We have an order taking shape from a firm that builds cook lines for canteens and restaurant chains. They can't find enough wok cooks, and they want an automatic stir-fry station to set into their lines: it adds the ingredients, cooks while stirring, empties itself and rinses itself. A batch is 7 kg and they need about 60 kg an hour. It has to dose four solid ingredients of up to 2 kg each, three powders, ten sauces and water. The food ends up in a 1/1 Gastronorm pan, 100 mm deep, that stands on the machine. Expect 400 machines a year, at a middle price for this trade.

The bay in their line is 1150 mm wide and 1000 mm deep. Extraction hoods hang at 1.9 m, and nothing may reach that high at any point of its motion. Keep it under 270 kg and let one person roll it out for cleaning. They give us 400 V three-phase with neutral and 15 kW, a G1/2 water tap and a 40 mm floor drain. The cooking surface runs at 300 °C, with steam, salt, grease and a rinse hose all around it. Whatever stirs the food, and the containers for solids and powders, must come off for washing without tools. People lean on the worktop, so any cover over an opening in it takes 200 N. On a stop or a power cut the heat goes off and nothing heavy may drop.

You know our shop: stainless sheet work and welding, with some turning and milling. There is money for a handful of plastic moulds, none for press dies or castings.

---

**What 7 kg and a 1.9 m ceiling ask for**

Heating 7 kg of food by 80 K takes about 7 × 3.8 × 80 = 2,130 kJ, or 154 s at the 13.8 kW that the controller allows the generator, and longer by what generator, coil and pot lose. At 60 kg an hour each batch has 420 s, so dosing, pouring and rinsing get the rest. In a bowl of 260 mm radius, 7 litres stand 100 mm deep and reach 52° up the wall. The mains current is 15,000 / (1.73 × 400) = 22 A a phase, hence a 32 A breaker.

**Heat that tilts with the wok**

Resistance elements would have to warm themselves and then a curved contact. Induction heats the pot wall directly, so I choose it. The pot must then be magnetic: 3 mm carbon steel, spun, 520 mm across inside, with a stainless rim ring. The coil sits 8 mm behind it in a drum 574 mm across, on a spoked former of glass-filled PPS that lets cooling air reach the windings. Its leads leave through a 22 mm bore in the left tilt shaft.

**Getting the tools out of the way**

A tumbling drum would need no stirrer, but the pot would have to turn against its coil and sensors, with a sliding seal between them, and nothing would scrape its wall. A still pot with a stirrer is simpler, but the tools must leave before it tilts. The tilting wok sweeps up to about 1,347 mm, and the lowest blade works at about 881 mm. A vertical lift would need some 466 mm of stroke and put the 1,402 mm head at 1.87 m, before any mast. An arm that swings up 75° from a pivot in the rear left corner peaks at about 1.69 m. It lies diagonally, which leaves the front and the right side open.

**Tilting over the pan**

The tilt axis lies 1,028 mm up. The drum's lower corner is √(287² + 144²) = 321 mm from it, so it passes 107 mm above the 600 mm counter and clears the 100 mm pan by 7 mm. The pan stands lengthways from the counter's front edge. At 110° the lip is 391 mm behind that edge, still over the 530 mm pan. A hand on the pan's rim would be crushed, and the stirrer turns within reach: safety at the front is missed so far. An interlocked guard across the bay's front must stop wok, arm and stirrer when it is opened; how it closes over the pan has to be worked out.

Wok and food weigh about 44 kg. The drive's rated 75 N·m carries that with its centre of gravity up to 75 / (44 × 9.81) = 0.17 m off the axis, and pot, coil and drum lie around the axis. A size 50 worm reducer with a planetary stage and a braked servo turns a 35 mm shaft in a flange bearing. At the 120 N·m peak, the 8 mm cross pin in the 30 mm shaft end sees 120 / 0.015 = 8 kN between its two sides.

**Lifting the arm**

I estimate 47 N·m to lift the arm, to be measured, against 65 N·m rated. The size 40 worm reducer's own output bearings carry the 20 mm shaft and two 10 mm levers. A 9 mm key, all that fits such a lever, would see 90 / 2 / 0.01 / (9 × 2.5) = 200 MPa at the drive's peak, even when both share the load. That is about the yield of 304, and the arm hangs on the keys, so a 9 mm ring welded to each lever makes room for an 18 mm key at 100 MPa. The pivot's four fixing bolts stand outside these hubs, where a driver reaches them from above. Worm and brake hold the arm without power; lowered, it rests on two stop bolts.

**Three tools at 300 °C**

One tool can't both clean the wall and turn the food. A sprung scraper follows the wall, a sweep blade runs 1 mm off it from the middle to 52°, and a paddle turns on its own axis, 63 mm out, driven by 58- and 26-tooth gears. PTFE edges would be kind to the pot but fail at about 260 °C, so both blades are hard 301 strip, 2 mm thick. The scraper's spring gives 4.2 N/mm × 8 mm = 34 N.

The gear motor's 23 N·m becomes about 39 N·m at the spindle through 22- and 38-tooth pulleys, less some 2% lost in the belt. The belt pulls 39 / 0.0484 = 806 N, and 1,240 N at the 60 N·m peak. Each tool comes off by one ball lock pin, and the blades snap off by hand.

**Dosing from two columns**

Four bins fit on the column tops only as two rows deep. The right rear bin stands 247 mm behind the wok's middle, too far back to pour in, and the left rear one would swing into the arm. Longer chutes would collect food. Each pair therefore rides forward on a ball-screw slide by one bin pitch, 157 mm left and 215 mm right, so that the rear bin pours where the front one did. Two kilograms at 137 mm ask 2.7 N·m; bin and holder add less than that again, and each actuator gives 12. About 12 kg on a slide with friction of 0.2 needs 24 N of its 150. A safety edge guards each tray's front.

Each powder has an auger that moves about 1.8 ml a turn, on a geared stepper rated 1.2 N·m. Ten peristaltic pumps lift sauces from cans behind the doors, so no sauce gets into the pumps' works; a check valve at each nozzle stops drips. Water has a solenoid valve and the eleventh nozzle.

**Making 400 a year**

Almost everything is 304 sheet, laser-cut, bent and TIG-welded, on a frame of 25 and 30 mm square tube. That asks for open bends and flat blanks. Pot, cone and hood are spun, which needs only formers. Shafts and bearing housings are turned. Five moulds serve the two bin sizes, hopper, lid and coil former; the bins have 3.4° of draft. Reducers, servos, pumps, slides, generator and switchgear are bought.

**Keeping water and cables apart**

The induction generator has the left column and the switchgear the right, each with a floor above the sauce cupboard. Sauce hoses rise from the cupboard to the pumps in a service box behind the splash wall, and the rinse gun's hose climbs the left column in front of a partition. Cables between the columns do cross the service box, above the pumps. The columns' vents have spray hoods. Each carriage is fed by a flat cable that rolls in a 16 mm radius under its tray.

Rinse water falls through a strainer in the counter into a sloping tank with a 40 mm drain. If one 4 × 12 mm strainer bar took the whole 200 N at mid-span, it would see 200 × 306 / 4 / 96 = 159 MPa.

**Assembly and service**

The cabinet is welded first. The drum with its pot goes into the bay, and both shafts are pushed in from outside. Leads are drawn through the hollow shaft; the cone with the coil is connected as it hangs 125 mm low, then raised and screwed on. The tilt drive slides on next. The arm arrives complete and is centred on the pot. Feeders, pumps, carriages and wiring follow. Side panels and rear cover open the electrics and pumps; with the cone off, twelve nuts are undone from below and the pot lifts out at the top.

**Check against the brief**

- 7 kg a batch: met by volume, 7 litres in a pot that holds about 42; tilt balance, lift torque and stirring torque to be measured.
- 60 kg an hour: to be tested; heating takes at least 37% of the time.
- Four solids, three powders, ten sauces, water: met in number, but 2 kg of each solid is missed in volume. The left bins hold about 2.3 litres to the brim, so 2 kg fits them only if the food is dense, such as meat; the right ones hold about 3.4 litres, too little for 2 kg of leaves. All four must grow to suit the buyer's loosest ingredient, for which the bay leaves 112 mm of width. Tipped, a left bin already passes the stirrer's head by only about 18 mm, so where the bins tip must be laid out anew.
- Pan 100 mm deep: fits by only 7 mm in nominal sizes; to be tested on a welded machine.
- Width 1150 mm: met, 1,038 mm over the bins, which overhang the 1,000 mm cabinet.
- Depth 1000 mm: met, 909 mm.
- Below 1.9 m in motion: met, about 1.69 m with the arm up.
- Under 270 kg: to be weighed. I aimed at 210 kg; the parts add up to about 237 kg. It rolls on four levelling castors; whether one person can move it is to be tested.
- Supply: met, because the controller holds the generator to 13.8 kW. At its full 15 kW it would leave nothing for drives and controls, whose supplies give up to 0.92 kW and draw 0.92 / 0.9 = 1.02 kW if they are 90% efficient; together that is 14.8 kW.
- Water and drain: met, by a G1/2 inlet and a 40 mm drain pipe.
- Empties and rinses itself: not shown. How clean 110° and one fixed water nozzle leave the bowl is to be tested. Rinse water pours where the pan stands, so a sensor that blocks the rinse until the pan is gone must be added; the model has none yet.
- 300 °C, steam, salt, grease and rinse hose: to be tested, above all the silicone seal at the pot's rim. Silicone ages fast above about 230 °C, so the rim's temperature must be worked out first; if it is hotter, the seal needs another material.
- Washing without tools: met for stirring tools, bins and hoppers. The carrier and the scraper's post stay on the arm and are rinsed there, and an auger stays clipped in its hopper unless the clip is taken off with a tool; the buyer must be asked whether that will do.
- 200 N on the strainer: met in its bars, 159 MPa against about 205 MPa yield; the pins that carry it are welded to 1 mm sheet and are to be tested. A hand at the edge can put 200 N × 16 mm = 3.2 N·m into that sheet through one pin, so it must be worked out too, and backed by a plate if it yields.
- Stop and power cut: the contactor drops the heat, and brakes hold wok, arm and bins; to be tested.
- Middle price: not costed; parts, moulds and hours must be priced before release.

Weak spots: a jam takes the belt to 1,240 N, just over the 1,200 N I allow for running, so its driver must be limited to 1,200 × 0.0484 = 58 N·m at the spindle. If one lever's key took the lift drive's whole peak, it would still see 200 MPa, about the yield of 304; that drive must be held to its rated 65 N·m, which makes 144 MPa. The sweep clears the rim only with the stirrer parked in one position, so the controller parks it there before it lifts the arm. A steel scraper will slowly wear the pot, which is why the pot can be replaced.

The front guard, the larger bins and the pan sensor are still missing from the model that follows: no release before all three are in.

design.py (build123d, millimetres) builds the pieces and their assembly, and ends with product, the parts list, where each made piece names the folder of its shop programs. Its other words: bodies: what moves as one, the first standing still; joins: how the copies of a body hold; joints: a tree, each at 0 in the pose drawn; stops: copies that meet at the end of a range; couples: gears, screws, belts and cables; followers: pushed along until they touch; springs: their two ends; cables: drawn only; order: each copy with the way it comes from, and how far; show: about six seconds of the product at work; yearly: how many are made in a year; spec: the ratings, loads, sizes and flows of such a product; drives: what moves each axis; tools: tool points with their payload. Part 1 of 7:

FILE: design.py
"""Induction stir-fry robot, 7 kg a batch: a tilting wok, a stirrer on a lifting arm, four tipping bins, three powder feeders and eleven nozzles."""
import math
from functools import cache

from build123d import *


# ---- Cabinet. x runs from the left side, y from the door faces, z from the floor
WIDTH, DEPTH = 1000, 680
BACK = 782  # rear face of the service box
SKIN, WALL, PANEL = 1.5, 2, 1  # sheet thicknesses
EDGE_BREAK = 0.2  # cut edges that a hand meets are broken so much at least: milled on the loose panels, else tumbled or brushed; not drawn
CLINCH = {3: (4.2, 6.3, 1.5), 4: (5.4, 7.9, 2)}  # self-clinching nuts: hole, body and height
BASE_Z, RAIL, RAIL_WALL = 105, 25, 2
FLOOR_Z = BASE_Z + RAIL + SKIN
COUNTER_Z, COUNTER_OUT, COUNTER_EDGE, COUNTER_R, EDGE_RETURN = 600, 125, 51, 40, 16
TOP_Z = 1250
BAY_LEFT, BAY_RIGHT = 159, 775
SPLASH_Y, SPLASH_Z = 628, 1315
STILE, HEADER_Z = 30, 542
TUBE, TUBE_WALL = 30, 2  # inner frame
FRAME_X = (BAY_LEFT - SKIN - TUBE / 2, BAY_RIGHT + SKIN + TUBE / 2)
BEAM_LENGTH = SPLASH_Y - TUBE - SKIN
RECESS_Y, RECESS_Z, RECESS_X, RECESS_SLANT = 45, 1174, 18, 24
CREASE_Z, CONSOLE_LEAN = 900, 19
CONSOLE_TOP_Y = (TOP_Z - CREASE_Z) * math.tan(math.radians(CONSOLE_LEAN))
CAP_LINE = [(DEPTH, TOP_Z), (0, TOP_Z), (0, RECESS_Z), (RECESS_Y - 1, RECESS_Z - RECESS_SLANT + 0.5)]
CONSOLE_LINE = [(DEPTH, TOP_Z), (CONSOLE_TOP_Y, TOP_Z), (0, CREASE_Z), (0, COUNTER_Z)]
PANEL_Y, PANEL_Z, PANEL_EDGE, PANEL_LAP = (9, 675), (153, 1232), 8, 21
PANEL_ROWS = (205, 533, 858, 1186)
PANEL_SCREWS = ([(PANEL_Y[1] - PANEL_EDGE, z) for z in PANEL_ROWS] + [(y, PANEL_Z[0] + PANEL_EDGE) for y in (49, 304, 604)]
                + [(y, PANEL_Z[1] - PANEL_EDGE) for y in (195, 604)] + [(PANEL_Y[0] + PANEL_EDGE, z) for z in PANEL_ROWS[:3]])
LEFT_SCREWS = PANEL_SCREWS + [(PANEL_Y[0] + PANEL_EDGE, PANEL_ROWS[3])]
RIGHT_SCREWS = PANEL_SCREWS + [(PANEL_Y[0] + PANEL_EDGE + (z - CREASE_Z) * math.tan(math.radians(CONSOLE_LEAN)), z) for z in (989, PANEL_ROWS[3])]
REAR_LIP = 22
REAR_SCREWS = [(x, z) for x in (BAY_LEFT + 11, BAY_RIGHT - 11) for z in (170, 540, 910, 1280)]
PORT_Y, PORT_Z, PORT = 654, 1118, (30, 150)  # cable way from each column into the service box
LIFT_LEAD, STIR_LEAD, ARM_LEAD_Z, LEAD_HOLE = (192, 1080), (331, 1272), 31, 16.5  # where the arm's cables pass the splash wall and the arm's cover
PAD, PAD_T, PAD_IN, CASTOR_IN = 100, 6, 5, 47
WHEEL_D, WHEEL_W, CASTOR_TRAIL, FOOT_OUT = 75, 38, 20, 38
TANK_W, TANK_Y, TANK_DEEP, TANK_KNEE = 340, (-112, 390), (14, 80), 280  # reaches forward under the pouring lip and falls to the rear
TANK_MOUTH, COVER_T, COVER_BAR, COVER_PITCH = 4, 2, (4, 12, 304), 96  # the counter's overhang, and the strainer that lies flush in it on cross bars
COVER_RESTS = [sum(TANK_Y) / 2 + COVER_PITCH * (i - 2.5) for i in range(6)]  # a bar and two pins at each
DRAIN_D, DRAIN_R, DRAIN_Y, DRAIN_Z, DRAIN_END = 40, 60, (335, 735), (438, 426), 90  # DN40 drain with a spigot under the floor
GASKET_T, GASKET_GAP, PARTITION_Y = 1.5, 1, 118
VENT_ROWS, VENT_HOOD = (604, 1120), (128, 20, 100, 45)  # width, depth, height, and top above the slots' middle
FAN_HOOD, FAN_GRILLE, OUTLET_Z = (-61, -41, 84, 60, 140, 65), (8, 10, 106), 1130  # left root, left and right corner, depth, height and top; slot, pitch and span
BARB_D, BARB_L, HOSE_D = 7.5, 13, 11  # tails for hose of 6.4 bore

# ---- Doors
DOOR_W, DOOR_X, DOOR_Z, DOOR_H = 467, (265.5, 734.5), 133, 407
PULL_H, PULL_DEEP, PULL_FOOT, PULL_RAMP = 25, 15, 347, 17
WINDOW, WINDOW_Z, PANE_T, PANE_LAP = (417, 148), 118, 2, 10
PIVOT_X, PIVOT_Y, HINGE_Z, DOOR_SWING = 38, 7, (250, 430), 97.5
CATCH_X, CATCH_PITCH = (470, 530), 30
CATCH_SCREWS = [(x + way * CATCH_PITCH / 2, 26) for x in CATCH_X for way in (-1, 1)]

# ---- Console and rinse gun
SCREEN, SCREEN_BODY, SCREEN_AT = (167, 249), (138, 226), (886, 154)
SCREEN_STUDS = [(x, y) for x in (-77, 77) for y in (-100, 100)]
BUTTON_X, BUTTON_UP, BUTTON_HOLE = (827, 887, 947), 327, 22.3  # IEC 60947 22 mm panel holes
LAMP_AT, SPEAKER_AT, GRILLE_PITCH = (946, 849), (826, 849), 5
HOOK_X, HOOK_Y, HOOK_Z, HOOK_D, HOOK_R = (56, 140), -3, 1070, 6, 9
GUN_X, GUN_DROP, TAP_AT = 119, 5, (73, 953)

# ---- Wok and tilt axis; heights in the wok are from the tilt axis
WOK_X, WOK_Y, TILT_Z, TILT_RANGE = 467, 296, 1028, 110
DRUM_R, DRUM_LOW, RIM_Z, RIM_IN = 287, -144, 136, 271
POT_R, POT_T, POT_CENTRE, POT_BEND = 260, 3, 112, 6
LEDGE_T, LEDGE_IN, LEDGE_BOLTS, LEDGE_COUNT, STUD_COUNT = 5, 268, 276, 8, 12
SEAL_RADII, SEAL_HOLE, SEAL_T, SEAL_GAP = (269.5, 284.5), 6, 3, 2.5  # squeezed by a sixth when the rim ring seats on the drum
BAND_T, BAND_H = 3, 80  # support ring
CONE_LOW, CONE_FOOT, CONE_R, CONE_KNEE, CONE_FLANGE = -272, 155, 212, -159, -142
CONE_LID_R, CONE_LID_BOLTS, CONE_LID_GAP = 128, 107, 3
CONE_MOUTH, DECK_H, DECK_MOUTH, VENT_RING, BAFFLE_H = 98, 15, 56, 246, 13  # cooling air comes in by the lid and leaves by the flange
LID_SLOT, LID_SLOT_RING, LID_SLOT_COUNT, VENT_D, VENT_COUNT = (30, 5), 79, 48, 11, 96
BLANKET_R, COIL_R, FORMER_R, FORMER_RIM, FERRITE_T = 271, 279, 282, 207, 5
COIL_ZONES, TURN_ANGLE, FERRITES = ((5, 6), (18, 11), (40, 4)), 1.7, 12  # first angle and turns of each zone
MICA_T, FERRITE_SPAN, SPOKE_SPAN, FORMER_WINDOWS = 0.5, 8, 10, ((32, 66), (90, 199))  # a spoke under each ferrite, and two rings of windows between
WALL_SENSOR_TURNS, LIMIT_SENSOR_TURN = (45, 285), 165  # each over a ferrite
HOT_ANGLE, SENSOR_PAD, SENSOR_END = 27, (4, 10, 2), 58  # the middle zone's middle, where a dry pot is hottest; the pad's arc, width and height; its tail's end
TERMINAL_R, TERMINAL_DEEP, TERMINAL_EARS, COIL_TURN, SIGNAL_TURN, EARTH_TURN = 248, 26, 25, 240, 120, 212  # on the baffle's roof
CONE_DROP = 125  # so far the cone comes down on its leads, which frees the terminals
PILLAR_R, PILLAR_H, SENSOR_D = 78, 80, 20
FAN, FAN_T, FAN_PITCH, FAN_TURN = 120, 38, 105, 20
SOCKET, SOCKET_IN, SOCKET_T, SOCKET_BORE, SOCKET_BOLT, DRIVE_PIN = (60, 48), 280, 20, 30, 293.5, 8
TRUNNION_D, IDLE_BORE, IDLE_END, TILT_SEAT = 35, 22, 385, 25
TRUNNION_PLATE, TRUNNION_H, TRUNNION_T, SEAL_D, UNIT_PITCH, RING_SCREW = 160, 120, 15, 52, 92, 39  # UCF207 bolt square
UNIT_PIN_D, UNIT_PINS = 6, [(24, 52), (-24, -52)]  # dowels that keep each bearing on its seal's axis
UNIT_SLOT, UNIT_SLOT_DEEP = (9, UNIT_PIN_D + 0.03), 9  # the second dowel stands in a slot that points at the first, so that their distance may scatter
UNIT_SLOT_TURN = math.degrees(math.atan2(UNIT_PINS[0][1], UNIT_PINS[0][0]))
POST_Y = (WOK_Y - (TRUNNION_PLATE + TUBE) / 2, WOK_Y + (TRUNNION_PLATE + TUBE) / 2)
PLATE_OUT = BAY_RIGHT + SKIN - WOK_X
BRACKET_PAD = 10
HAT_T, HAT_FOOT, HAT_TOP, HAT_H, HAT_PCD, HAT_PILOT = 4, PLATE_OUT + TUBE + BRACKET_PAD, 386, 120, 85, 70
HAT_SCREWS = [(y - WOK_Y, z) for y in POST_Y for z in (-5, 45)]
SLEEVE_IN, SLEEVE_OUT, TILT_WORM = 383, 475, 50
FLAG_OUT, FLAG_T, FLAG_R, SWITCH_R, SWITCH_L, SWITCH_GAP = 376, 8, 28, 68, 32, 0.8

# ---- Arm; its x runs from the stirrer toward the pivot, heights are from its underside
ARM_Z, ARM_SKEW, LIFT_RANGE = 1253, 42, 75
ARM_HALF, BEAM_T, BEAM_H, BEAM_START, BEAM_END = 50, 4, 39, -40, 270
BEAM_HALF = ARM_HALF - SKIN
HEAD_R, HEAD_H, HEAD_BACK = 65, 149, 25
COVER_LOW, COVER_TOP, COVER_KNEE, COVER_FLARE, COVER_END, FLARE_TOP, FLARE_HALF = 23, 144, 157, 240, 255, 104, 62
CAP_LIP, ROOF_EAR, ROOF_FLARE, SEAM_GAP = 13, FLARE_HALF - 2.2, (4, 29.5), 0.2  # the cap's lip; the roof's half width at the rear, and where on its last slope it widens
COVER_SCREWS = [(100, 30), (205, 30)]
HOOD_R, HOOD_H = 119, 56
LIFT_X, LIFT_UP, LIFT_D, LIFT_WORM, LIFT_R, LIFT_PCD = 335, 12, 20, 40, 38, 56
CHEEK_IN, CHEEK_T, LEVER_T, LIFT_BASE_Z, LIFT_BASE_T, SHELF_T, SHELF_X, CORNER_X, CORNER_LOW = 39, 8, 10, -63, 8, 8, 296, 330, -278
LIFT_SEAT, LIFT_KEY, END_THREAD = 40, (6, 12.8), (6, 20, 15)  # H7 on the reducer's pilots, DIN 6885 keyway, M6 in the shaft ends
LEVER_HUB = (36, 9)  # the ring outside each lever: diameter and length
CHEEK_FEET, ARM_STOPS = (-18, 18), [(306, -56), (306, 56)]  # screws under each cheek, from the pivot, and the bolts that the levers rest on
LEVER_SCREWS, LEVER_PINS = [(205, 14), (225, 14), (245, 14)], [(191, 14), (259, 14)]
CORNER_SCREWS = [(CORNER_X - 12, y) for y in (-98, 98)]
LIFT_BOLTS = [(x, y) for x in (315, 345) for y in (-80, 80)]  # outside the levers' hubs, for a driver from above
SPIGOT_D, SPIGOT_LOW, HOUSING_TOP, SUN_PCD = 54, -25, 88, 68
SPINDLE_D, SPINDLE_RACE, SPINDLE_BEARINGS, END_FLOAT = 25, (47, 12), (-15, 70), 0.3  # 6005 bearings, whose outer rings float so far between a shoulder and a circlip
CIRCLIPS = {47: (49.5, 1.85, 1.75, 4.4, 6.4), 32: (33.7, 1.3, 1.2, 3.2, 5.4), 25: (23.9, 1.3, 1.2, 3, 4.4)}  # DIN 472 and 471: groove and its width, ring, its back and its lugs
PULLEY_HUB, PULLEY_TOP, BELT_Z, BELT_W, BELT_BACK = SPINDLE_BEARINGS[1] + SPINDLE_RACE[1], 127, 93.5, 30, 2.25
MOTOR_X, MOTOR_BOLTS, BELT_PITCH, PULLEY_TEETH = 114, 56, 8, (38, 22)  # HTD 8M
MOTOR_PLATE_T, MOTOR_CLAMPS = 6, [(x, y) for x in (128, 186) for y in (-28, 28)]  # clear of the hood, for a driver from below
MOTOR_FOOT = BEAM_T + MOTOR_PLATE_T
MODULE, SUN_TEETH, PLANET_TEETH, BACKLASH, GEAR_LOW = 1.5, 58, 26, 0.12, -39
PLANET_OUT = MODULE * (SUN_TEETH + PLANET_TEETH) / 2
CARRIER_TOP, CARRIER_T, CARRIER_R, PLANET_D = -55, 12, 48, 15
HUB_D, HUB_TOP, STUB_END, LOCK_AT, LOCK_D = 40, -42, -104, -88, 8  # the carrier's hub, and below it the spindle's stub with the hole for the sweep's pin
TOOL_HUB_D, TOOL_HUB_Z, SWEEP_Z = 40, (-142, -70), -126
LOCK_PINS = {5: (25, 6, 5.8, 14, 11), 8: (40, 8, 9.5, 22, 15)}  # ball lock pins: grip, tip, across the balls, knob and its height
BOSS_D, BOSS_TOP, BOSS_LOW, PLANET_PIN, STEM_D, STEM_TOP, STEM_PIN = 40, -48, -104, -43, 16, -113, -130
PLANET_RACE, PLANET_BEARINGS, STEM_SOCKET, LIP_SEAL_H = (32, 9), (-95, -62), (25, -146), 7  # 6002 bearings, and the socket for the paddle's stem
DISC_RIM_R, DISC_RIM_H = 100, 8
PADDLE, PADDLE_LOW, PADDLE_NOTCH = (110, 70), -341, 45
SPHERE_Z = TILT_Z + POT_CENTRE - ARM_Z
SCRAPER_ROOT, SCRAPER_DIP, SCRAPER_ROLL, SCRAPER_GIVE = (-40, 0, -62), 29, 35, (-4, 8)
POST_D, COLLAR_AT, GUIDE_AT, SLEEVE_R, SLEEVE_END, SLEEVE_BORE = 14, 42, 125, 12.5, 195, 64
BUSH_D, BUSH_L, BUSH_PITCH = 16, 15, 31
SPRING_D, SPRING_WIRE, SPRING_COILS, SPRING_LENGTH, SPRING_FREE = 22, 2.5, 11, 60, 68
TOOL_T, BLADE_T, BLADE_R, BLADE_LIP = 3, 2, POT_R - 0.1, 6  # the lip stands out further than the scraper can follow, so that its back never meets the pot
BLADE_CORNER, BLADE_PLAY = 4, 0.2  # round corners, which can't score the pot, and the play under a stud's head
STUD_SPIGOT, STUD_NECK, STUD_HEAD, KEYHOLE, STUD_SLOT = (5, 3), 8, (16, 2), (8.2, 7.6), 9  # the blades snap onto studs; a keyhole's eye and throat
FINGER_W, FINGER_SLIT, FINGER_ROOT, FINGER_TIP = 2, 2, 18, 8  # a keyhole's spring finger between its two slits; root and tip are from the stud
SCRAPER_HALF, SCRAPER_HEEL, SCRAPER_STUDS, SCRAPER_SLOTS = 65, 198, [(-32, 210), (32, 210)], [(x, 214) for x in (-48, -16, 16, 48)]
SWEEP_D, SWEEP_R, SWEEP_LINE = 20, 40, [(-TOOL_HUB_D / 2 - 2, SWEEP_Z), (266, SWEEP_Z), (112, -290)]
SWEEP_BAND, SWEEP_BACK_T, SWEEP_SPAN = (196, 224), 6, (-3, 52)  # from the pot's middle to the fullest batch's edge
SWEEP_HEEL, SWEEP_GAP, SWEEP_STUD_R, SWEEP_STUD_PITCH = 197, 1, 212, 20  # the gap keeps the rigid blade off the pot, cold or hot

# ---- Bin carriages; x runs outward from the tipping axis, heights are from that axis
TIP_Z, TIP_RANGE, TIP_X = 1293.5, 135, {"Left": 152, "Right": 814}
BIN_SKIRT, BIN_HEEL = 7, 5
TIPPER_Y, TIPPER_L, TIPPER_R, TIPPER_CHEEK, TIPPER_BASE, TIPPER_LOW = {"Left": 235, "Right": 366}, 250, 32, 8, 3, -38.5
TIP_PCD, TIP_SHAFT, TIP_GAP, TIP_COVER_SCREW = 40, 12, 3, -17
CHEEK_SCREWS, CHEEK_PIN = [(-22, -28), (22, -28)], (21, -17)  # the pin on the left front cheek catches an overrun of the lever
BAR, BAR_L, BAR_BORE, HUB_L, GRUB_AT = 24, 70, 26, 22, (6, 15)
BIN_RIM, BIN_H, BIN_T, BIN_DRAFT, BIN_LIP, BIN_CORNER = {"Left": (140, 148), "Right": (162, 176)}, 168, 2, 3.4, 5.5, 16  # the right rims are Gastronorm 1/6
BIN_FLUTES, BIN_LOW, BIN_WALL = {"Left": (-16, 16), "Right": (-31, 0, 31)}, -3.5, 52
HOLDER_W, BLOCK_W, BLOCK_R, BLOCK_Z, BLOCK_IN, STRAP_T, STRAP_TOP, BLOCK_SCREWS = 56, 46, 8, (38, 126), 17, 6, 140, (62, 104)
LUG_LOW, LUG_T, LUG_LIP, LUG_PLAY, LUG_DRAFT, BIN_NOSE = 116, 1.6, 4, 0.3, 0.6, 3.5  # each bin drops onto its holder by two moulded rails
CATCH_T, CATCH_HALF, CATCH_KNEE, CATCH_TAB, CATCH_FLARE = 0.5, 10, 160, 9, 40  # and a leaf snaps over its nose
SHUTTLE = {"Left": 157, "Right": 215}  # stroke, one bin pitch
TRAY_Y, TRAY_OUT, TRAY_IN, TRAY_TOP = {"Left": (106, 445), "Right": (209, 640)}, {"Left": 174, "Right": 196}, 38, -6.5
TABLE_Y, TABLE_L, TABLE_W = {"Left": 382, "Right": 575}, 100, 60
TABLE_SCREWS = [(x, y) for x in (-20, 20) for y in (-35, 35)]
TIP_MOTOR, LEAD_Y, LEAD_DROP, LOOP_HOLE = (56, 90), -16, -20, 12  # the actuator's case, and where its lead passes tray and cover
FLAT_CABLE, LOOP_R, LOOP_X, LOOP_AHEAD = (16, 1.5), 16, 58, 29  # the carriage's flat cable rolls in a U under the tray, so far ahead of its port
LOOP_PORT_Y, LOOP_SLOT, LOOP_RISE, LOOP_BACK, CABLE_TROUGH = {"Left": 270, "Right": 380}, (22, 12), PANEL + FLAT_CABLE[1] / 2, 2, (22, 8, 135, 13)
JUNCTION, JUNCTION_SCREWS = (26, 40, 18), [(0, -12), (0, 12)]
EDGE_HALF, EDGE_Z = 9, (-3, 9)  # the safety edge on a tray's front skirt, from that skirt's lower edge
SLIDE_SLOT, SLIDE_LEADS = (9, 20), 4

# ---- Powder feeders and nozzles; x from a hopper's middle, y from the guide's face, heights from the tray's underside
FEEDER_X, FEEDER_Y, FEEDER_Z = (461, 541, 621), 453, 1323
HOPPER_HALF, HOPPER_T, HOPPER_FRONT, HOPPER_REAR, HOPPER_HEEL, HOPPER_TOP, HOPPER_KNEES = 30, 2, 36, 166, 146, 138, (48, 87)
HOPPER_BOSS, HOPPER_DRAFT, HOPPER_SPRUE, LID_H = (106, 77), 1, (HOPPER_FRONT + HOPPER_HEEL) / 2, 8
TROUGH_HALF, TROUGH_H, TROUGH_FRONT = 32.5, 30, 17
GUIDE_TOP, GUIDE_BACK, GUIDE_GAP, GATE_Y, GATE_SCREW = 94, 43, 15, 5, (27, 84)
GUIDE_HOLES, TROUGH_NOTCH = [(18, 37), (31, 37), (37, 45)], (64, 6)
GATE_HALF, GATE_LOW, GATE_PIN, GATE_SWING = TROUGH_HALF - WALL - 0.3, 55, 4, 6.2
AUGER_Z, AUGER_D, AUGER_CORE, AUGER_LEAD, AUGER_GROOVE, AUGER_TURNS, AUGER_FRONT, AUGER_TAIL, AUGER_END, TAIL_D = 21, 18, 8, 12, 9, 10, 7.5, 141, 164, 14
SPOUT_D, SPOUT_FRONT = 22, GATE_Y + SKIN
TAIL_BUSH_Y, TAIL_CLIP, SLOT_FLARE = (141.3, 143.3, 150.3), (12, 23, 1.3), (3, 37)  # collar, seat and end; DIN 6799 12; where the slot's mouths begin, and their angle
YOKE_Y, YOKE_HALF, YOKE_FOOT, YOKE_KNEE, YOKE_TOP, YOKE_LEAN, YOKE_MOUTH = (37.6, 145.9), 28, 11, 29, 38, 20, 16  # a hopper drops between two, by its spout and tail bush
BOX_X, BOX_Y, BOX_TOP, BOX_T, BOX_LIP, NEMA17 = (420, 662), (631, 694), 1468, 3, 18, 31  # NEMA 17 hole square
BOX_KNEE, BOX_LEAN = 1409, 15  # above the knee its front leans back
FEEDER_LEAD = (sum(FEEDER_X[1:]) / 2, sum(BOX_Y) / 2)  # where the feeders' cable comes up
BOX_SCREWS = [(x, z) for x in (BOX_X[0] + 12, BOX_X[1] - 12) for z in (1380, 1450)]
NOZZLE_D, NOZZLE_PITCH, NOZZLE_ROWS, NOZZLE_Y, NOZZLE_RUN, NOZZLE_R, NOZZLE_DIP, NOZZLE_TIP = 8, 25, ((6, 1293), (5, 1272)), 645, 76, 16, 50, 23
NOZZLES = [(WOK_X + NOZZLE_PITCH * (i - (count - 1) / 2), z) for count, z in NOZZLE_ROWS for i in range(count)]
UNION_OUT = 17
NOZZLE_BOX_HALF, NOZZLE_BOX_Y, NOZZLE_BOX_Z, NOZZLE_PLATE = 82, 588, (1240, 1304), (84, 1238, 1312)

# ---- Pumps, cans and switchgear
PUMP_Y, PUMP_PANEL_Z, PUMP_EARS, PUMP_PORT = 692, (680, 910), 37, 22
PUMP_SOCKET = (33, 24, 14)  # two keyed M8 sockets beside the head, which face the rear cover
PUMPS = [(228 + 53 * i, 740 + 110 * (i % 2)) for i in range(10)]
CAN_H, CAN_L, CAN_NECK = 270, 200, 60
LARGE_CANS, SMALL_CANS = [(194, 190), (526, 190)], [(354, 190), (700, 190)] + [(215 + 100 * i, 430) for i in range(6)]
VALVE_AT, GLAND_AT, VENT_AT, COLUMN_FLOOR_Z = (730, 250), (872, 690), (64, 760), 548
GEAR_X, GEAR_Y, GEAR_Z, EAR = BAY_RIGHT + SKIN + TUBE + WALL, (60, 640), (605, 925), 4
UNITS = {"Drive supply": ((200, 110, 50), [(170, 672)]), "Fuse block": ((54, 86, 72), [(301, 672)]), "Control supply": ((160, 98, 40), [(412, 672)]),
         "Mains filter": ((100, 60, 50), [(570, 672)]), "Servo driver": ((70, 118, 36), [(103, 830), (179, 830), (255, 830)]), "Safety relay": ((23, 100, 100), [(465, 830)]),
         "Limiter": ((23, 75, 100), [(506, 672)]), "Contactor": ((45, 86, 90), [(510, 830)]), "Breaker": ((72, 86, 72), [(585, 830)])}
BOARD, BOARD_AT, BOARD_HOLES, BOARD_T, BOARD_LIFT = (140, 100), (374, 830), [(x, y) for x in (-65, 65) for y in (-45, 45)], 1.6, 8
PLUG_PITCH, PLUG_ROW = 20, 41
PLUG_ROWS = {1: ("right carriage", "feeders", "left carriage", "pumps", "valve", "motor rail"), -1: ("screen", "console", "drivers", "generator", "home switch", "supply")}
PLUGS = {name: (PLUG_PITCH * (i - 2.5), row * PLUG_ROW) for row, names in PLUG_ROWS.items() for i, name in enumerate(names)}
EARTH_AT, GENERATOR_EARTH = (595, 745), (-207, 135)
GENERATOR, GENERATOR_AT = (380, 260, 105), (410, 765)
GENERATOR_SCREWS = [(x, y) for x in (-170, 150) for y in (-140, 140)]
FIN_SCREWS, FAN_BOX_X, FAN_BOX_H = [(x, y) for x in (-170, 170) for y in (-122, 122)], (WALL + 1, 125), 240
VENT_FAN_Y = DEPTH - WALL - FAN_T

CUT = Mode.SUBTRACT
SIDES = ("Left", "Right")
OUTWARD = {"Left": -1, "Right": 1}


# ---------------------------------------------------------------- sketching and feature helpers
def cos(a):
    return math.cos(math.radians(a))


def sin(a):
    return math.sin(math.radians(a))


def tan(a):
    return math.tan(math.radians(a))


def ring_of(radius, count, first=0):
    """Evenly spaced points on a circle."""
    return [(radius * cos(first + 360 * i / count), radius * sin(first + 360 * i / count)) for i in range(count)]


def square_of(pitch, u=0, v=0):
    return [(u + a * pitch / 2, v + b * pitch / 2) for a in (-1, 1) for b in (-1, 1)]


def rect(u0, u1, v0, v1, r=0):
    return [(u0, v0, r), (u1, v0, r), (u1, v1, r), (u0, v1, r)]


def centred(w, h, r=0, u=0, v=0):
    return rect(u - w / 2, u + w / 2, v - h / 2, v + h / 2, r)


def spot(on, u, v, level):
    """A point of a sketch. on: a plane, or the axis that the sketch is square to: "X" (y, z), "Y" (x, z), "Z" (x, y)."""
    if isinstance(on, Plane):
        return on.from_local_coords((u, v, level))
    return Vector({"X": (level, u, v), "Y": (u, level, v), "Z": (u, v, level)}[on])


def outline(on, points, level=0):
    """A closed sketch through corners (u, v); a third number rounds that corner."""
    corners = [spot(on, p[0], p[1], level) for p in points]
    runs = []
    for k, c in enumerate(corners):
        r = points[k][2] if len(points[k]) > 2 else 0
        back, ahead = (corners[k - 1] - c).normalized(), (corners[(k + 1) % len(corners)] - c).normalized()
        half = back.get_angle(ahead) / 2
        runs.append((c + back * (r / tan(half)), c + (back + ahead).normalized() * (r / sin(half) - r), c + ahead * (r / tan(half))) if r else (c, None, c))
    edges = []
    for k, (start, middle, end) in enumerate(runs):
        if middle is not None:
            edges.append(Edge.make_three_point_arc(start, middle, end))
        if (runs[(k + 1) % len(runs)][0] - end).length > 1e-6:
            edges.append(Edge.make_line(end, runs[(k + 1) % len(runs)][0]))
    return Face(Wire(edges))


def along(on):
    return spot(on, 0, 0, 1) - spot(on, 0, 0, 0)


def slab(on, points, a, b, mode=Mode.ADD):
    """Extrudes an outline from level a to level b."""
    extrude(outline(on, points, min(a, b)), abs(b - a), dir=along(on), mode=mode)


def block(x0, x1, y0, y1, z0, z1, mode=Mode.ADD):
    slab("Z", rect(x0, x1, y0, y1), z0, z1, mode)


def rods(on, d, points, a, b, mode=Mode.ADD):
    """Extrudes circles from level a to level b."""
    circles = [Face(Wire.make_circle(d / 2, Plane(spot(on, u, v, min(a, b)), z_dir=along(on)))) for u, v in points]
    extrude(circles, abs(b - a), dir=along(on), mode=mode)


def holes(on, d, points, a, b):
    rods(on, d, points, a, b, CUT)


def slots(on, w, h, points, a, b):
    """Round-ended slots, w by h."""
    extrude([outline(on, centred(w, h, min(w, h) / 2, u, v), min(a, b)) for u, v in points], abs(b - a), dir=along(on), mode=CUT)


def turned(profile, mode=Mode.ADD, at=Plane.XY, angle=360):
    """Revolves a profile (radius, height) about the normal of a plane."""
    revolve(outline(Plane(at.origin, at.x_dir, -at.y_dir), profile), Axis(at.origin, at.z_dir), angle, mode=mode)


def blind(mouth, inward, d, depth, core=None, thread=0):
    """A blind drilled hole with its 118 degree point; with a core, it is tapped so deep."""
    r = (core or d) / 2
    tapped = [(d / 2, 0), (d / 2, thread), (r, thread)] if core else [(r, 0)]
    turned([(0, 0), *tapped, (r, depth), (0, depth + r / tan(59))], CUT, Plane(mouth, z_dir=inward))


def countersink(mouth, inward, d):
    """Seat of an ISO 10642 head."""
    turned([(0, 0), (1.12 * d, 0), (0, 1.12 * d)], CUT, Plane(mouth, z_dir=inward))


def faces_of(line, t):
    """Both faces of a sheet that lies to the left of a line, with their bend radii. A third number is a bend's inner radius, else t."""
    ways = [(Vector(*b[:2]) - Vector(*a[:2])).normalized() for a, b in zip(line, line[1:])]
    near, far = [], []
    for k, p in enumerate(line):
        a, b = ways[max(k - 1, 0)], ways[min(k, len(ways) - 1)]
        shift = Vector(-a.Y - b.Y, a.X + b.X) * (t / (1 + a.dot(b)))
        r, turn = p[2] if len(p) > 2 else t, a.cross(b).Z
        radii = (0, 0) if abs(turn) < 1e-9 else (r + t, r) if turn > 0 else (r, r + t)
        near.append((p[0], p[1], radii[0]))
        far.append((p[0] + shift.X, p[1] + shift.Y, radii[1]))
    return near, far


def strip(line, t):
    near, far = faces_of(line, t)
    return near + far[::-1]


def folded(on, line, t, a, b):
    """A bent sheet of this section, from level a to level b."""
    slab(on, strip(line, t), a, b)


def hexagon(flats):
    return ring_of(flats / math.sqrt(3), 6)


def on_sphere(radius, angle, centre):
    """A point of a bowl's profile, so many degrees from its lowest point."""
    return radius * sin(angle), centre - radius * cos(angle)


def bowl_band(inner, outer, first, last, centre):
    """The corners of a band between two arcs about (0, centre)."""
    half = (last - first) / 2
    bulge = lambda r: (*on_sphere(r / cos(half), first + half, centre), r)
    return [on_sphere(inner, first, centre), bulge(inner), on_sphere(inner, last, centre), on_sphere(outer, last, centre), bulge(outer), on_sphere(outer, first, centre)]


def bent_rod(on, line, d, r, bore=0):
    """Sweeps a round section along a line with bends of radius r."""
    corners = [spot(on, u, v, 0) for u, v in line]
    path = Wire.make_polygon(corners, close=False)
    path = path.fillet_2d(r, [v for v in path.vertices() if min((Vector(v) - c).length for c in (corners[0], corners[-1])) > 1e-6])
    start = Plane(corners[0], z_dir=corners[1] - corners[0])
    add(Solid.sweep(Face(Wire.make_circle(d / 2, start), [Wire.make_circle(bore / 2, start)] if bore else []), path))


def barb(root, way, bore=0):
    """A hose tail that stands on that point."""
    r = BARB_D / 2
    turned([(bore / 2, 0), (r - 0.5, 0), (r - 0.5, BARB_L - 5), (r, BARB_L - 5), (r - 0.7, BARB_L), (bore / 2, BARB_L)], at=Plane(root, z_dir=way))


def gear_outline(teeth, level):
    """Involute spur teeth, 20 degrees, with a tooth on +x."""
    pitch = MODULE * teeth / 2
    base, root, tip = pitch * cos(20), pitch - 1.25 * MODULE, pitch + MODULE
    involute = lambda r: math.degrees(math.tan(math.acos(base / r)) - math.acos(base / r))
    half = lambda r: math.degrees((math.pi * MODULE - 2 * BACKLASH) / 4 / pitch) + involute(pitch) - involute(max(r, base))
    point = lambda r, a: Vector(r * cos(a), r * sin(a), level)
    start, edges = max(base, root), []
    for k in range(teeth):
        a, following = 360 * k / teeth, 360 * (k + 1) / teeth
        for way in (-1, 1):
            edges.append(Edge.make_three_point_arc(*(point(r, a + way * half(r)) for r in (start, (start + tip) / 2, tip))))
            if root < start:
                edges.append(Edge.make_line(point(root, a + way * half(root)), point(start, a + way * half(start))))
        edges.append(Edge.make_line(point(tip, a - half(tip)), point(tip, a + half(tip))))
        edges.append(Edge.make_line(point(root, a + half(root)), point(root, following - half(root))))
    return Face(Wire(edges))


def facing(point, way):
    """The place of a part whose z points that way."""
    return Plane(point, z_dir=way).location


def seats(on, points, level, way):
    """Places of screws whose heads bear at that level and point that way (1 or -1)."""
    return [facing(spot(on, u, v, level), along(on) * way) for u, v in points]


def within(frame, places):
    return [frame * p for p in places]


def where(frame, x, y, z):
    return [round(v, 3) for v in (frame * Pos(x, y, z)).position]


def heading(frame, x, y, z):
    return [round(v, 6) for v in (frame * Pos(x, y, z)).position - frame.position]


# ---------------------------------------------------------------- frames of the sub-assemblies
HOME = Location()
WOK = Pos(WOK_X, WOK_Y, TILT_Z)
TRUNNION = {side: WOK * Plane((0, 0, 0), (0, 0, 1), (OUTWARD[side], 0, 0)).location for side in SIDES}  # z outward, x up
STIRRER = Pos(WOK_X, WOK_Y, ARM_Z)
ARM = STIRRER * Rot(0, 0, 90 + ARM_SKEW)
LIFT = ARM * Plane((LIFT_X, 0, LIFT_UP), (0, 0, 1), (0, 1, 0)).location  # z along the pivot, x up
PLANET = STIRRER * Pos(0, -PLANET_OUT, 0)
PLANET_PHASE = 90 - 180 / PLANET_TEETH + (180 - ARM_SKEW) * SUN_TEETH / PLANET_TEETH
SCRAPER_LOCAL = Plane(SCRAPER_ROOT, (0, 1, 0), (-cos(SCRAPER_DIP), 0, -sin(SCRAPER_DIP))).location * Rot(0, 0, -SCRAPER_ROLL)
SCRAPER = STIRRER * SCRAPER_LOCAL
CONSOLE = Plane((0, 0, CREASE_Z), (1, 0, 0), (0, -cos(CONSOLE_LEAN), sin(CONSOLE_LEAN)))
FRONT = Plane((0, 0, 0), (1, 0, 0), (0, -1, 0))
GEAR_WALL = Plane((GEAR_X, 0, 0), (0, 1, 0), (1, 0, 0)).location
GENERATOR_WALL = Plane((BAY_LEFT - SKIN - TUBE - WALL, *GENERATOR_AT), (0, -1, 0), (-1, 0, 0)).location
FEEDERS = [Pos(x, FEEDER_Y, FEEDER_Z) for x in FEEDER_X]
AUGERS = [f * Plane((0, 0, AUGER_Z), (1, 0, 0), (0, 1, 0)).location for f in FEEDERS]  # z rearward
PUMP_FRAMES = [Plane((x, PUMP_Y, z), (-1, 0, 0), (0, 1, 0)).location for x, z in PUMPS]  # z rearward, y up
DOORS = [Pos(x, 0, DOOR_Z) for x in DOOR_X]
CASTORS = [(x, y) for y in (CASTOR_IN, DEPTH - CASTOR_IN) for x in (CASTOR_IN, WIDTH - CASTOR_IN)]


def carriage(side, y):
    """A frame on a tipping axis, x outward and z up."""
    return Pos(TIP_X[side], y, TIP_Z) * Rot(0, 0, 0 if side == "Right" else 180)


def bin_y(side, rear):
    return TIPPER_Y[side] - TIP_GAP - BAR_L / 2 + rear * SHUTTLE[side]


def cradle(side, rear):
    """The frame of a bin's holder, which leans with the bin's wall."""
    return carriage(side, bin_y(side, rear)) * Rot(0, -BIN_DRAFT, 0)


def tipper_end(side, rear, lean=0):
    """A frame on the outer face of a tipper's cheek: z along the motor shaft, x toward the bin."""
    return Plane((TIP_X[side], TIPPER_Y[side] + rear * TIPPER_L, TIP_Z), (OUTWARD[side] * cos(lean), 0, sin(lean)), (0, 1 if rear else -1, 0)).location


def cheek_frame(side, rear):
    """The same, with y up."""
    return Plane((TIP_X[side], TIPPER_Y[side] + rear * TIPPER_L, TIP_Z), (-1 if rear else 1, 0, 0), (0, 1 if rear else -1, 0)).location


def bin_foot(side):
    return [size - 2 * (BIN_LIP + BIN_H * tan(BIN_DRAFT)) for size in BIN_RIM[side]]


def bin_x(side):
    return BIN_WALL / cos(BIN_DRAFT) - BIN_LOW * tan(BIN_DRAFT) + bin_foot(side)[0] / 2


def table_x(side):
    return TIP_X[side] + OUTWARD[side] * (TRAY_IN + TRAY_OUT[side]) / 2


def slide_feet(side):
    return [(x, y) for x in (-22, 22) for y in (-SHUTTLE[side] - 20, 30)]


def loop_port(side):
    """Where a carriage's cable leaves the column top."""
    return TIP_X[side] + OUTWARD[side] * LOOP_X, LOOP_PORT_Y[side]


def lead_y(side):
    """Where a tipper's lead passes the tray's inner skirt."""
    return TIPPER_Y[side] + TIPPER_L / 2 + OUTWARD[side] * LEAD_Y


def junction(side):
    """The middle of the junction box under a tray, on its upper face."""
    return Pos(loop_port(side)[0], lead_y(side) + JUNCTION[1] / 4, TIP_Z + TRAY_TOP - WALL)


def slide_port(side):
    """Where a slide's motor is plugged in from below."""
    return table_x(side), TABLE_Y[side] - SHUTTLE[side] - TABLE_L / 2 - 33


def ears(size):
    return [(0, -size[1] / 2 - 6), (0, size[1] / 2 + 6)]


CRADLES = [(side, rear) for side in SIDES for rear in (0, 1)]


# ---------------------------------------------------------------- frame
def square_tube(size, wall, length):
    slab("X", centred(size, size, wall + 0.5), 0, length)
    slab("X", centred(size - 2 * wall, size - 2 * wall, 0.5), 0, length, CUT)


def mitred_rail(length):
    with BuildPart() as p:
        square_tube(RAIL, RAIL_WALL, length)
        slab("Z", [(0, -RAIL / 2), (length, -RAIL / 2), (length - RAIL, RAIL / 2), (RAIL, RAIL / 2)], -RAIL, RAIL, Mode.INTERSECT)
    return p.part


@cache
def make_long_rail():
    return mitred_rail(WIDTH)


@cache
def make_side_rail():
    return mitred_rail(DEPTH)


@cache
def make_cross_rail():
    with BuildPart() as p:
        square_tube(RAIL, RAIL_WALL, DEPTH - 2 * RAIL)
    return p.part


@cache
def make_beam():  # carries the counter and the posts
    with BuildPart() as p:
        square_tube(TUBE, TUBE_WALL, BEAM_LENGTH)
    return p.part


@cache
def make_upright():
    with BuildPart() as p:
        square_tube(TUBE, TUBE_WALL, TOP_Z - SKIN - FLOOR_Z)
    return p.part


@cache
def make_post():
    with BuildPart() as p:
        square_tube(TUBE, TUBE_WALL, TOP_Z - SKIN - COUNTER_Z)
    return p.part


@cache
def make_castor_pad():
    with BuildPart() as p:
        slab("Z", rect(PAD_IN - CASTOR_IN, PAD + PAD_IN - CASTOR_IN, PAD_IN - CASTOR_IN, PAD + PAD_IN - CASTOR_IN, 4), -PAD_T, 0)
        holes("Z", 12.5, [(0, 0)], -PAD_T, 0)
    return p.part


@cache
def make_floor():
    left, right = BAY_LEFT - SKIN, BAY_RIGHT + SKIN
    with BuildPart() as p:
        slab("Z", [(0, 0, 2), (WIDTH, 0, 2), (WIDTH, DEPTH, 2), (right, DEPTH), (right, BACK - SKIN), (left, BACK - SKIN), (left, DEPTH), (0, DEPTH, 2)], FLOOR_Z - SKIN, FLOOR_Z)
        holes("Z", DRAIN_D + 0.2, [(WOK_X, DRAIN_Y[1])], FLOOR_Z - SKIN, FLOOR_Z)
    return p.part

@cache
def make_header():
    with BuildPart() as p:
        folded("X", [(0, COUNTER_Z - SKIN), (0, HEADER_Z), (40, HEADER_Z)], SKIN, STILE, WIDTH - STILE)
        slab("Y", rect(WOK_X - TANK_W / 2 - 0.5, WOK_X + TANK_W / 2 + 0.5, HEADER_Z + 22, COUNTER_Z + 5, 1), 0, SKIN, CUT)  # the tank passes here
        holes("Z", CLINCH[3][0], CATCH_SCREWS, HEADER_Z, HEADER_Z + SKIN)
    return p.part


def tank_mouth(inset):
    return rect(inset - TANK_W / 2, TANK_W / 2 - inset, TANK_Y[0] + inset, TANK_Y[1] - inset, 10 - inset)


@cache
def make_counter():
    left, right, rear = FRAME_X[0] - TUBE / 2, FRAME_X[1] + TUBE / 2, SPLASH_Y - TUBE
    with BuildPart() as p:
        slab("Z", [(0, -COUNTER_OUT, COUNTER_R), (WIDTH, -COUNTER_OUT, COUNTER_R), (WIDTH, 0), (WIDTH, SKIN), (WIDTH - 5, SKIN), (WIDTH - 5, STILE), (right, STILE), (right, rear),
                   (right - TUBE, rear), (right - TUBE, SPLASH_Y + SKIN), (left + TUBE, SPLASH_Y + SKIN), (left + TUBE, rear), (left, rear), (left, RECESS_Y + 3),
                   (RECESS_X, RECESS_Y + 3), (RECESS_X, 0), (0, 0)], COUNTER_Z - SKIN, COUNTER_Z)
        slab("Z", [(WOK_X + x, y, r) for x, y, r in tank_mouth(TANK_MOUTH)], COUNTER_Z - SKIN, COUNTER_Z, CUT)
    return p.part


@cache
def make_counter_edge():  # its ends turn in and lie on the frames' stiles
    corner = COUNTER_R - SKIN
    with BuildPart() as p:
        folded("Z", [(EDGE_RETURN, 0), (0, 0), (0, -COUNTER_OUT, corner), (WIDTH, -COUNTER_OUT, corner), (WIDTH, 0), (WIDTH - EDGE_RETURN, 0)], SKIN, COUNTER_Z - COUNTER_EDGE, COUNTER_Z - SKIN)
    return p.part


TANK_LINE = [(TANK_Y[0], 0), (TANK_Y[0], -TANK_DEEP[0]), (TANK_KNEE, -TANK_DEEP[1]), (TANK_Y[1], -TANK_DEEP[1]), (TANK_Y[1], 0)]
DRAIN_LINE = [(DRAIN_Y[0], COUNTER_Z - SKIN - TANK_DEEP[1]), *zip(DRAIN_Y, DRAIN_Z), (DRAIN_Y[1], DRAIN_END)]


@cache
def make_residue_tank():  # front, floor and back in one strip
    with BuildPart() as p:
        folded("X", TANK_LINE, PANEL, PANEL - TANK_W / 2, TANK_W / 2 - PANEL)
        holes("Z", DRAIN_D - 2 * SKIN, [(0, DRAIN_Y[0])], -TANK_DEEP[1], 0)
    return p.part


@cache
def make_tank_side():  # welded watertight to the strip's edge
    with BuildPart() as p:
        slab("X", faces_of(TANK_LINE, PANEL)[0], -PANEL / 2, PANEL / 2)
    return p.part


@cache
def make_drain_pipe():
    with BuildPart() as p:
        bent_rod("X", DRAIN_LINE, DRAIN_D, DRAIN_R, DRAIN_D - 2 * SKIN)
    return p.part


@cache
def make_tank_cover():
    with BuildPart() as p:
        slab("Z", tank_mouth(TANK_MOUTH + 1), -COVER_T, 0)
        slots("Z", 8, 84, [(16 * i, y + COVER_PITCH / 2) for i in range(-9, 10) for y in COVER_RESTS[:-1]], -COVER_T, 0)  # strainer slots
    return p.part


@cache
def make_cover_bar():  # stands on edge under the strainer, from pin to pin
    thick, deep, length = COVER_BAR
    with BuildPart() as p:
        slab("X", centred(thick, deep), -length / 2, length / 2)
    return p.part


# ---------------------------------------------------------------- columns and walls
def left_panel_outline(inset, r):
    return rect(PANEL_Y[0] + inset, PANEL_Y[1] - inset, PANEL_Z[0] + inset, PANEL_Z[1] - inset, r)


def right_panel_outline(inset, r):
    low, rear, top, _ = left_panel_outline(inset, r)
    return [low, rear, top, (low[0] + (top[1] - CREASE_Z) * tan(CONSOLE_LEAN), top[1], r), (low[0], CREASE_Z, r)]


@cache
def make_left_frame():
    slot, pitch, span = FAN_GRILLE
    with BuildPart() as p:
        folded("Z", [(BAY_LEFT - SKIN, DEPTH), (0, DEPTH), (0, 0), (STILE, 0)], WALL, FLOOR_Z, TOP_Z - SKIN)
        block(RECESS_X, STILE, 0, WALL, COUNTER_Z - 10, TOP_Z, CUT)
        block(0, STILE, 0, 2 * WALL + 1, RECESS_Z, TOP_Z, CUT)
        slab("X", [(SKIN, RECESS_Z + WALL), (3 * WALL, RECESS_Z + WALL), (3 * WALL, TOP_Z - SKIN), (SKIN, TOP_Z - SKIN, SKIN)], 0, WALL)
        slab("X", left_panel_outline(PANEL_LAP, 10), 0, WALL, CUT)
        holes("X", CLINCH[4][0], LEFT_SCREWS, 0, WALL)
        for up in (pitch * (i - 4.5) for i in range(10)):  # the generator's air comes in here
            slots("Y", 2 * round(math.sqrt((span / 2) ** 2 - up ** 2)), slot, [(VENT_AT[0], VENT_AT[1] + up)], DEPTH - WALL, DEPTH)
        slots("Y", span, slot, [(VENT_AT[0], OUTLET_Z + pitch * i) for i in range(-5, 6)], DEPTH - WALL, DEPTH)  # and leaves here
        holes("Y", CLINCH[4][0], square_of(FAN_PITCH, *VENT_AT), DEPTH - WALL, DEPTH)
    return p.part


@cache
def make_right_frame():
    inner = faces_of(CONSOLE_LINE, SKIN)[1]
    relief = COUNTER_Z - 10
    with BuildPart() as p:
        folded("Z", [(WIDTH - STILE, 0), (WIDTH, 0), (WIDTH, DEPTH), (BAY_RIGHT + SKIN, DEPTH)], WALL, FLOOR_Z, TOP_Z - SKIN)
        block(WIDTH - STILE, WIDTH, 0, 2 * WALL + 1, relief, relief + WALL, CUT)
        block(WIDTH - STILE, WIDTH, 0, 200, relief + WALL, TOP_Z, CUT)
        slab("X", [(200, TOP_Z - SKIN), *inner[1:3], (SKIN, relief + WALL), (200, relief + WALL)], WIDTH - WALL, WIDTH)
        slab("X", right_panel_outline(PANEL_LAP, 10), WIDTH - WALL, WIDTH, CUT)
        holes("X", CLINCH[4][0], RIGHT_SCREWS, WIDTH - WALL, WIDTH)
        slots("Y", 120, 6, [(GLAND_AT[0], z + 12 * i) for z in VENT_ROWS for i in range(-3, 4)], DEPTH - WALL, DEPTH)
        holes("Y", 32.5, [GLAND_AT], DEPTH - WALL, DEPTH)  # M32 gland
    return p.part


@cache
def make_column_floor():  # shuts the switchgear off from the sauce cupboard
    inner, rear = FRAME_X[1] + TUBE / 2, DEPTH - WALL
    with BuildPart() as p:
        folded("Y", [(inner, COUNTER_Z - 10), (inner, COLUMN_FLOOR_Z), (inner + 10, COLUMN_FLOOR_Z)], PANEL, WALL, rear)
        slab("Z", [(inner + 10, WALL), (WIDTH - WALL, WALL, 3), (WIDTH - WALL, rear, 3), (inner + 10, rear)], COLUMN_FLOOR_Z, COLUMN_FLOOR_Z + PANEL)
        holes("Z", 8, [(WIDTH - 20, rear - 20)], COLUMN_FLOOR_Z, COLUMN_FLOOR_Z + PANEL)  # drains behind the cans
    return p.part


@cache
def make_generator_floor():  # shuts the generator and its fan off from the sauce cupboard and the rinse hose
    inner, front, rear = FRAME_X[0] - TUBE / 2, PARTITION_Y - PANEL, DEPTH - WALL
    with BuildPart() as p:
        folded("Y", [(WALL + 10, COUNTER_Z), (WALL, COUNTER_Z), (WALL, COUNTER_Z - 15)], PANEL, front, rear - 3)
        slab("Z", [(WALL + 10, front), (inner, front), (inner, SPLASH_Y), (inner + TUBE, SPLASH_Y), (inner + TUBE, rear), (WALL + 10, rear)], COUNTER_Z - PANEL, COUNTER_Z)
    return p.part


@cache
def make_vent_hood():  # open below, it keeps spray out of the switchgear's slots
    width, deep, high, _ = VENT_HOOD
    half = width / 2
    with BuildPart() as p:
        folded("Z", [(half, 0), (half, deep), (-half, deep), (-half, 0)], PANEL, -high, -3 * PANEL)
        folded("X", [(deep, -high), (deep, 0), (0, 0)], PANEL, 2 * PANEL - half, half - 2 * PANEL)
        block(-half - 3, half + 3, 0, deep - 3 * PANEL, -PANEL, 0)
    return p.part


@cache
def make_fan_hood():  # the same over the generator's inlet and outlet
    root, left, right, deep, high, _ = FAN_HOOD
    with BuildPart() as p:
        folded("Z", [(right, 0), (right, deep), (left, deep), (root, 0.32)], PANEL, -high, -3 * PANEL)
        folded("X", [(deep, -high), (deep, 0), (0, 0)], PANEL, left + 2 * PANEL, right - 2 * PANEL)
        slab("Z", [(root - 3, 0), (right + 3, 0), (right + 3, deep - 3 * PANEL), (left - 4, deep - 3 * PANEL)], -PANEL, 0)
    return p.part


@cache
def make_partition():  # walls the rinse gun's hose and its joint off from the generator
    with BuildPart() as p:
        folded("Z", [(BAY_LEFT - SKIN, PARTITION_Y), (WALL, PARTITION_Y), (WALL, PARTITION_Y - 15)], PANEL, COUNTER_Z, TOP_Z - SKIN)
    return p.part


def panel_gasket(shape, screws, face, way):
    """Foam tape on the frame, which the panel squeezes by a third."""
    with BuildPart() as p:
        slab("X", shape(0, 2), face, face + way * GASKET_T)
        slab("X", shape(PANEL_LAP, 10), face, face + way * GASKET_T, CUT)
        holes("X", 4.5, screws, face, face + way * GASKET_T)
    return p.part


@cache
def make_left_gasket():
    return panel_gasket(left_panel_outline, LEFT_SCREWS, 0, -1)


@cache
def make_right_gasket():
    return panel_gasket(right_panel_outline, RIGHT_SCREWS, WIDTH, 1)


@cache
def make_left_panel():
    with BuildPart() as p:
        slab("X", left_panel_outline(0, 2), -PANEL, 0)
        holes("X", 4.5, LEFT_SCREWS, -PANEL, 0)
    return p.part


@cache
def make_right_panel():
    with BuildPart() as p:
        slab("X", right_panel_outline(0, 2), WIDTH, WIDTH + PANEL)
        holes("X", 4.5, RIGHT_SCREWS, WIDTH, WIDTH + PANEL)
    return p.part


def inner_wall(side, front):
    """A column's bay side, which runs on as the side of the service box."""
    face = BAY_LEFT if side == "Left" else BAY_RIGHT
    back, lip, rear = face + OUTWARD[side] * SKIN, face - OUTWARD[side] * REAR_LIP, BACK - SKIN
    line = [(lip, rear), (back, rear), (back, DEPTH - WALL)]
    folded("Z", line[::-OUTWARD[side]], SKIN, FLOOR_Z, SPLASH_Z)
    slab("X", [(DEPTH, COUNTER_Z), (DEPTH, SPLASH_Z), (SPLASH_Y, SPLASH_Z), (SPLASH_Y, TOP_Z - SKIN), *front], face, back)
    holes("X", TRUNNION_D + 5, [(WOK_Y, TILT_Z)], face, back)
    slots("X", *PORT, [(PORT_Y, PORT_Z)], face, back)
    holes("Y", CLINCH[4][0], [s for s in REAR_SCREWS if abs(s[0] - face) < REAR_LIP], rear - SKIN, rear)


@cache
def make_left_wall():
    inner = faces_of(CAP_LINE, SKIN)[1]
    with BuildPart() as p:
        inner_wall("Left", [*inner[1:], (RECESS_Y, inner[3][1]), (RECESS_Y, COUNTER_Z)])
        holes("X", 21.5, [VALVE_AT], BAY_LEFT - SKIN, BAY_LEFT)  # G1/2 water inlet
    return p.part


@cache
def make_right_wall():
    with BuildPart() as p:
        inner_wall("Right", faces_of(CONSOLE_LINE, SKIN)[1][1:])
    return p.part


def column_top_holes(side):
    holes("Z", 4.5, [(table_x(side) + x, TABLE_Y[side] + y) for x, y in slide_feet(side)], TOP_Z - SKIN, TOP_Z)
    slots("Z", *LOOP_SLOT, [loop_port(side)], TOP_Z - SKIN, TOP_Z)
    slots("Z", *SLIDE_SLOT, [slide_port(side)], TOP_Z - SKIN, TOP_Z)


@cache
def make_left_cap():
    (y0, z0), (y1, z1) = CAP_LINE[2:]
    soffit = Plane((0, y0, z0), (1, 0, 0), (0, z0 - z1, y1 - y0))
    run = math.hypot(y1 - y0, z1 - z0)
    with BuildPart() as p:
        folded("X", CAP_LINE, SKIN, 0, BAY_LEFT)
        block(0, RECESS_X + 3, -1, RECESS_Y, RECESS_Z - 30, RECESS_Z + WALL, CUT)
        slab(soffit, [(0, 3), (RECESS_X + 3, 3), (RECESS_X + RECESS_SLANT + 1, run), (0, run)], -1, 3, CUT)
        block(BAY_LEFT - SKIN, BAY_LEFT, SPLASH_Y, DEPTH, TOP_Z - SKIN, TOP_Z, CUT)
        column_top_holes("Left")
    return p.part


@cache
def make_recess():
    with BuildPart() as p:
        folded("Z", [(RECESS_X + 1.1, 2.1), (RECESS_X + RECESS_SLANT, RECESS_Y), (BAY_LEFT - SKIN, RECESS_Y)], SKIN, COUNTER_Z, RECESS_Z)
        holes("Y", HOOK_D + 0.2, [(x, HOOK_Z) for x in HOOK_X], RECESS_Y, RECESS_Y + SKIN)
        holes("Y", 16.5, [TAP_AT], RECESS_Y, RECESS_Y + SKIN)
    return p.part


@cache
def make_console():
    grille = [(SPEAKER_AT[0] + GRILLE_PITCH * i, SPEAKER_AT[1] + GRILLE_PITCH * j) for i in range(-4, 5) for j in range(-4, 5) if i * i + j * j <= 16]
    with BuildPart() as p:
        folded("X", CONSOLE_LINE, SKIN, BAY_RIGHT, WIDTH)
        block(BAY_RIGHT, BAY_RIGHT + SKIN, SPLASH_Y, DEPTH, TOP_Z - SKIN, TOP_Z, CUT)
        slab(CONSOLE, centred(SCREEN_BODY[0] + 1, SCREEN_BODY[1] + 1, 3, *SCREEN_AT), -SKIN, 0, CUT)
        holes(CONSOLE, 4.5, [(SCREEN_AT[0] + x, SCREEN_AT[1] + y) for x, y in SCREEN_STUDS], -SKIN, 0)
        holes(CONSOLE, BUTTON_HOLE, [(x, BUTTON_UP) for x in BUTTON_X], -SKIN, 0)
        holes("Y", BUTTON_HOLE, [LAMP_AT], 0, SKIN)
        holes("Y", 2.8, grille, 0, SKIN)
        column_top_holes("Right")
    return p.part
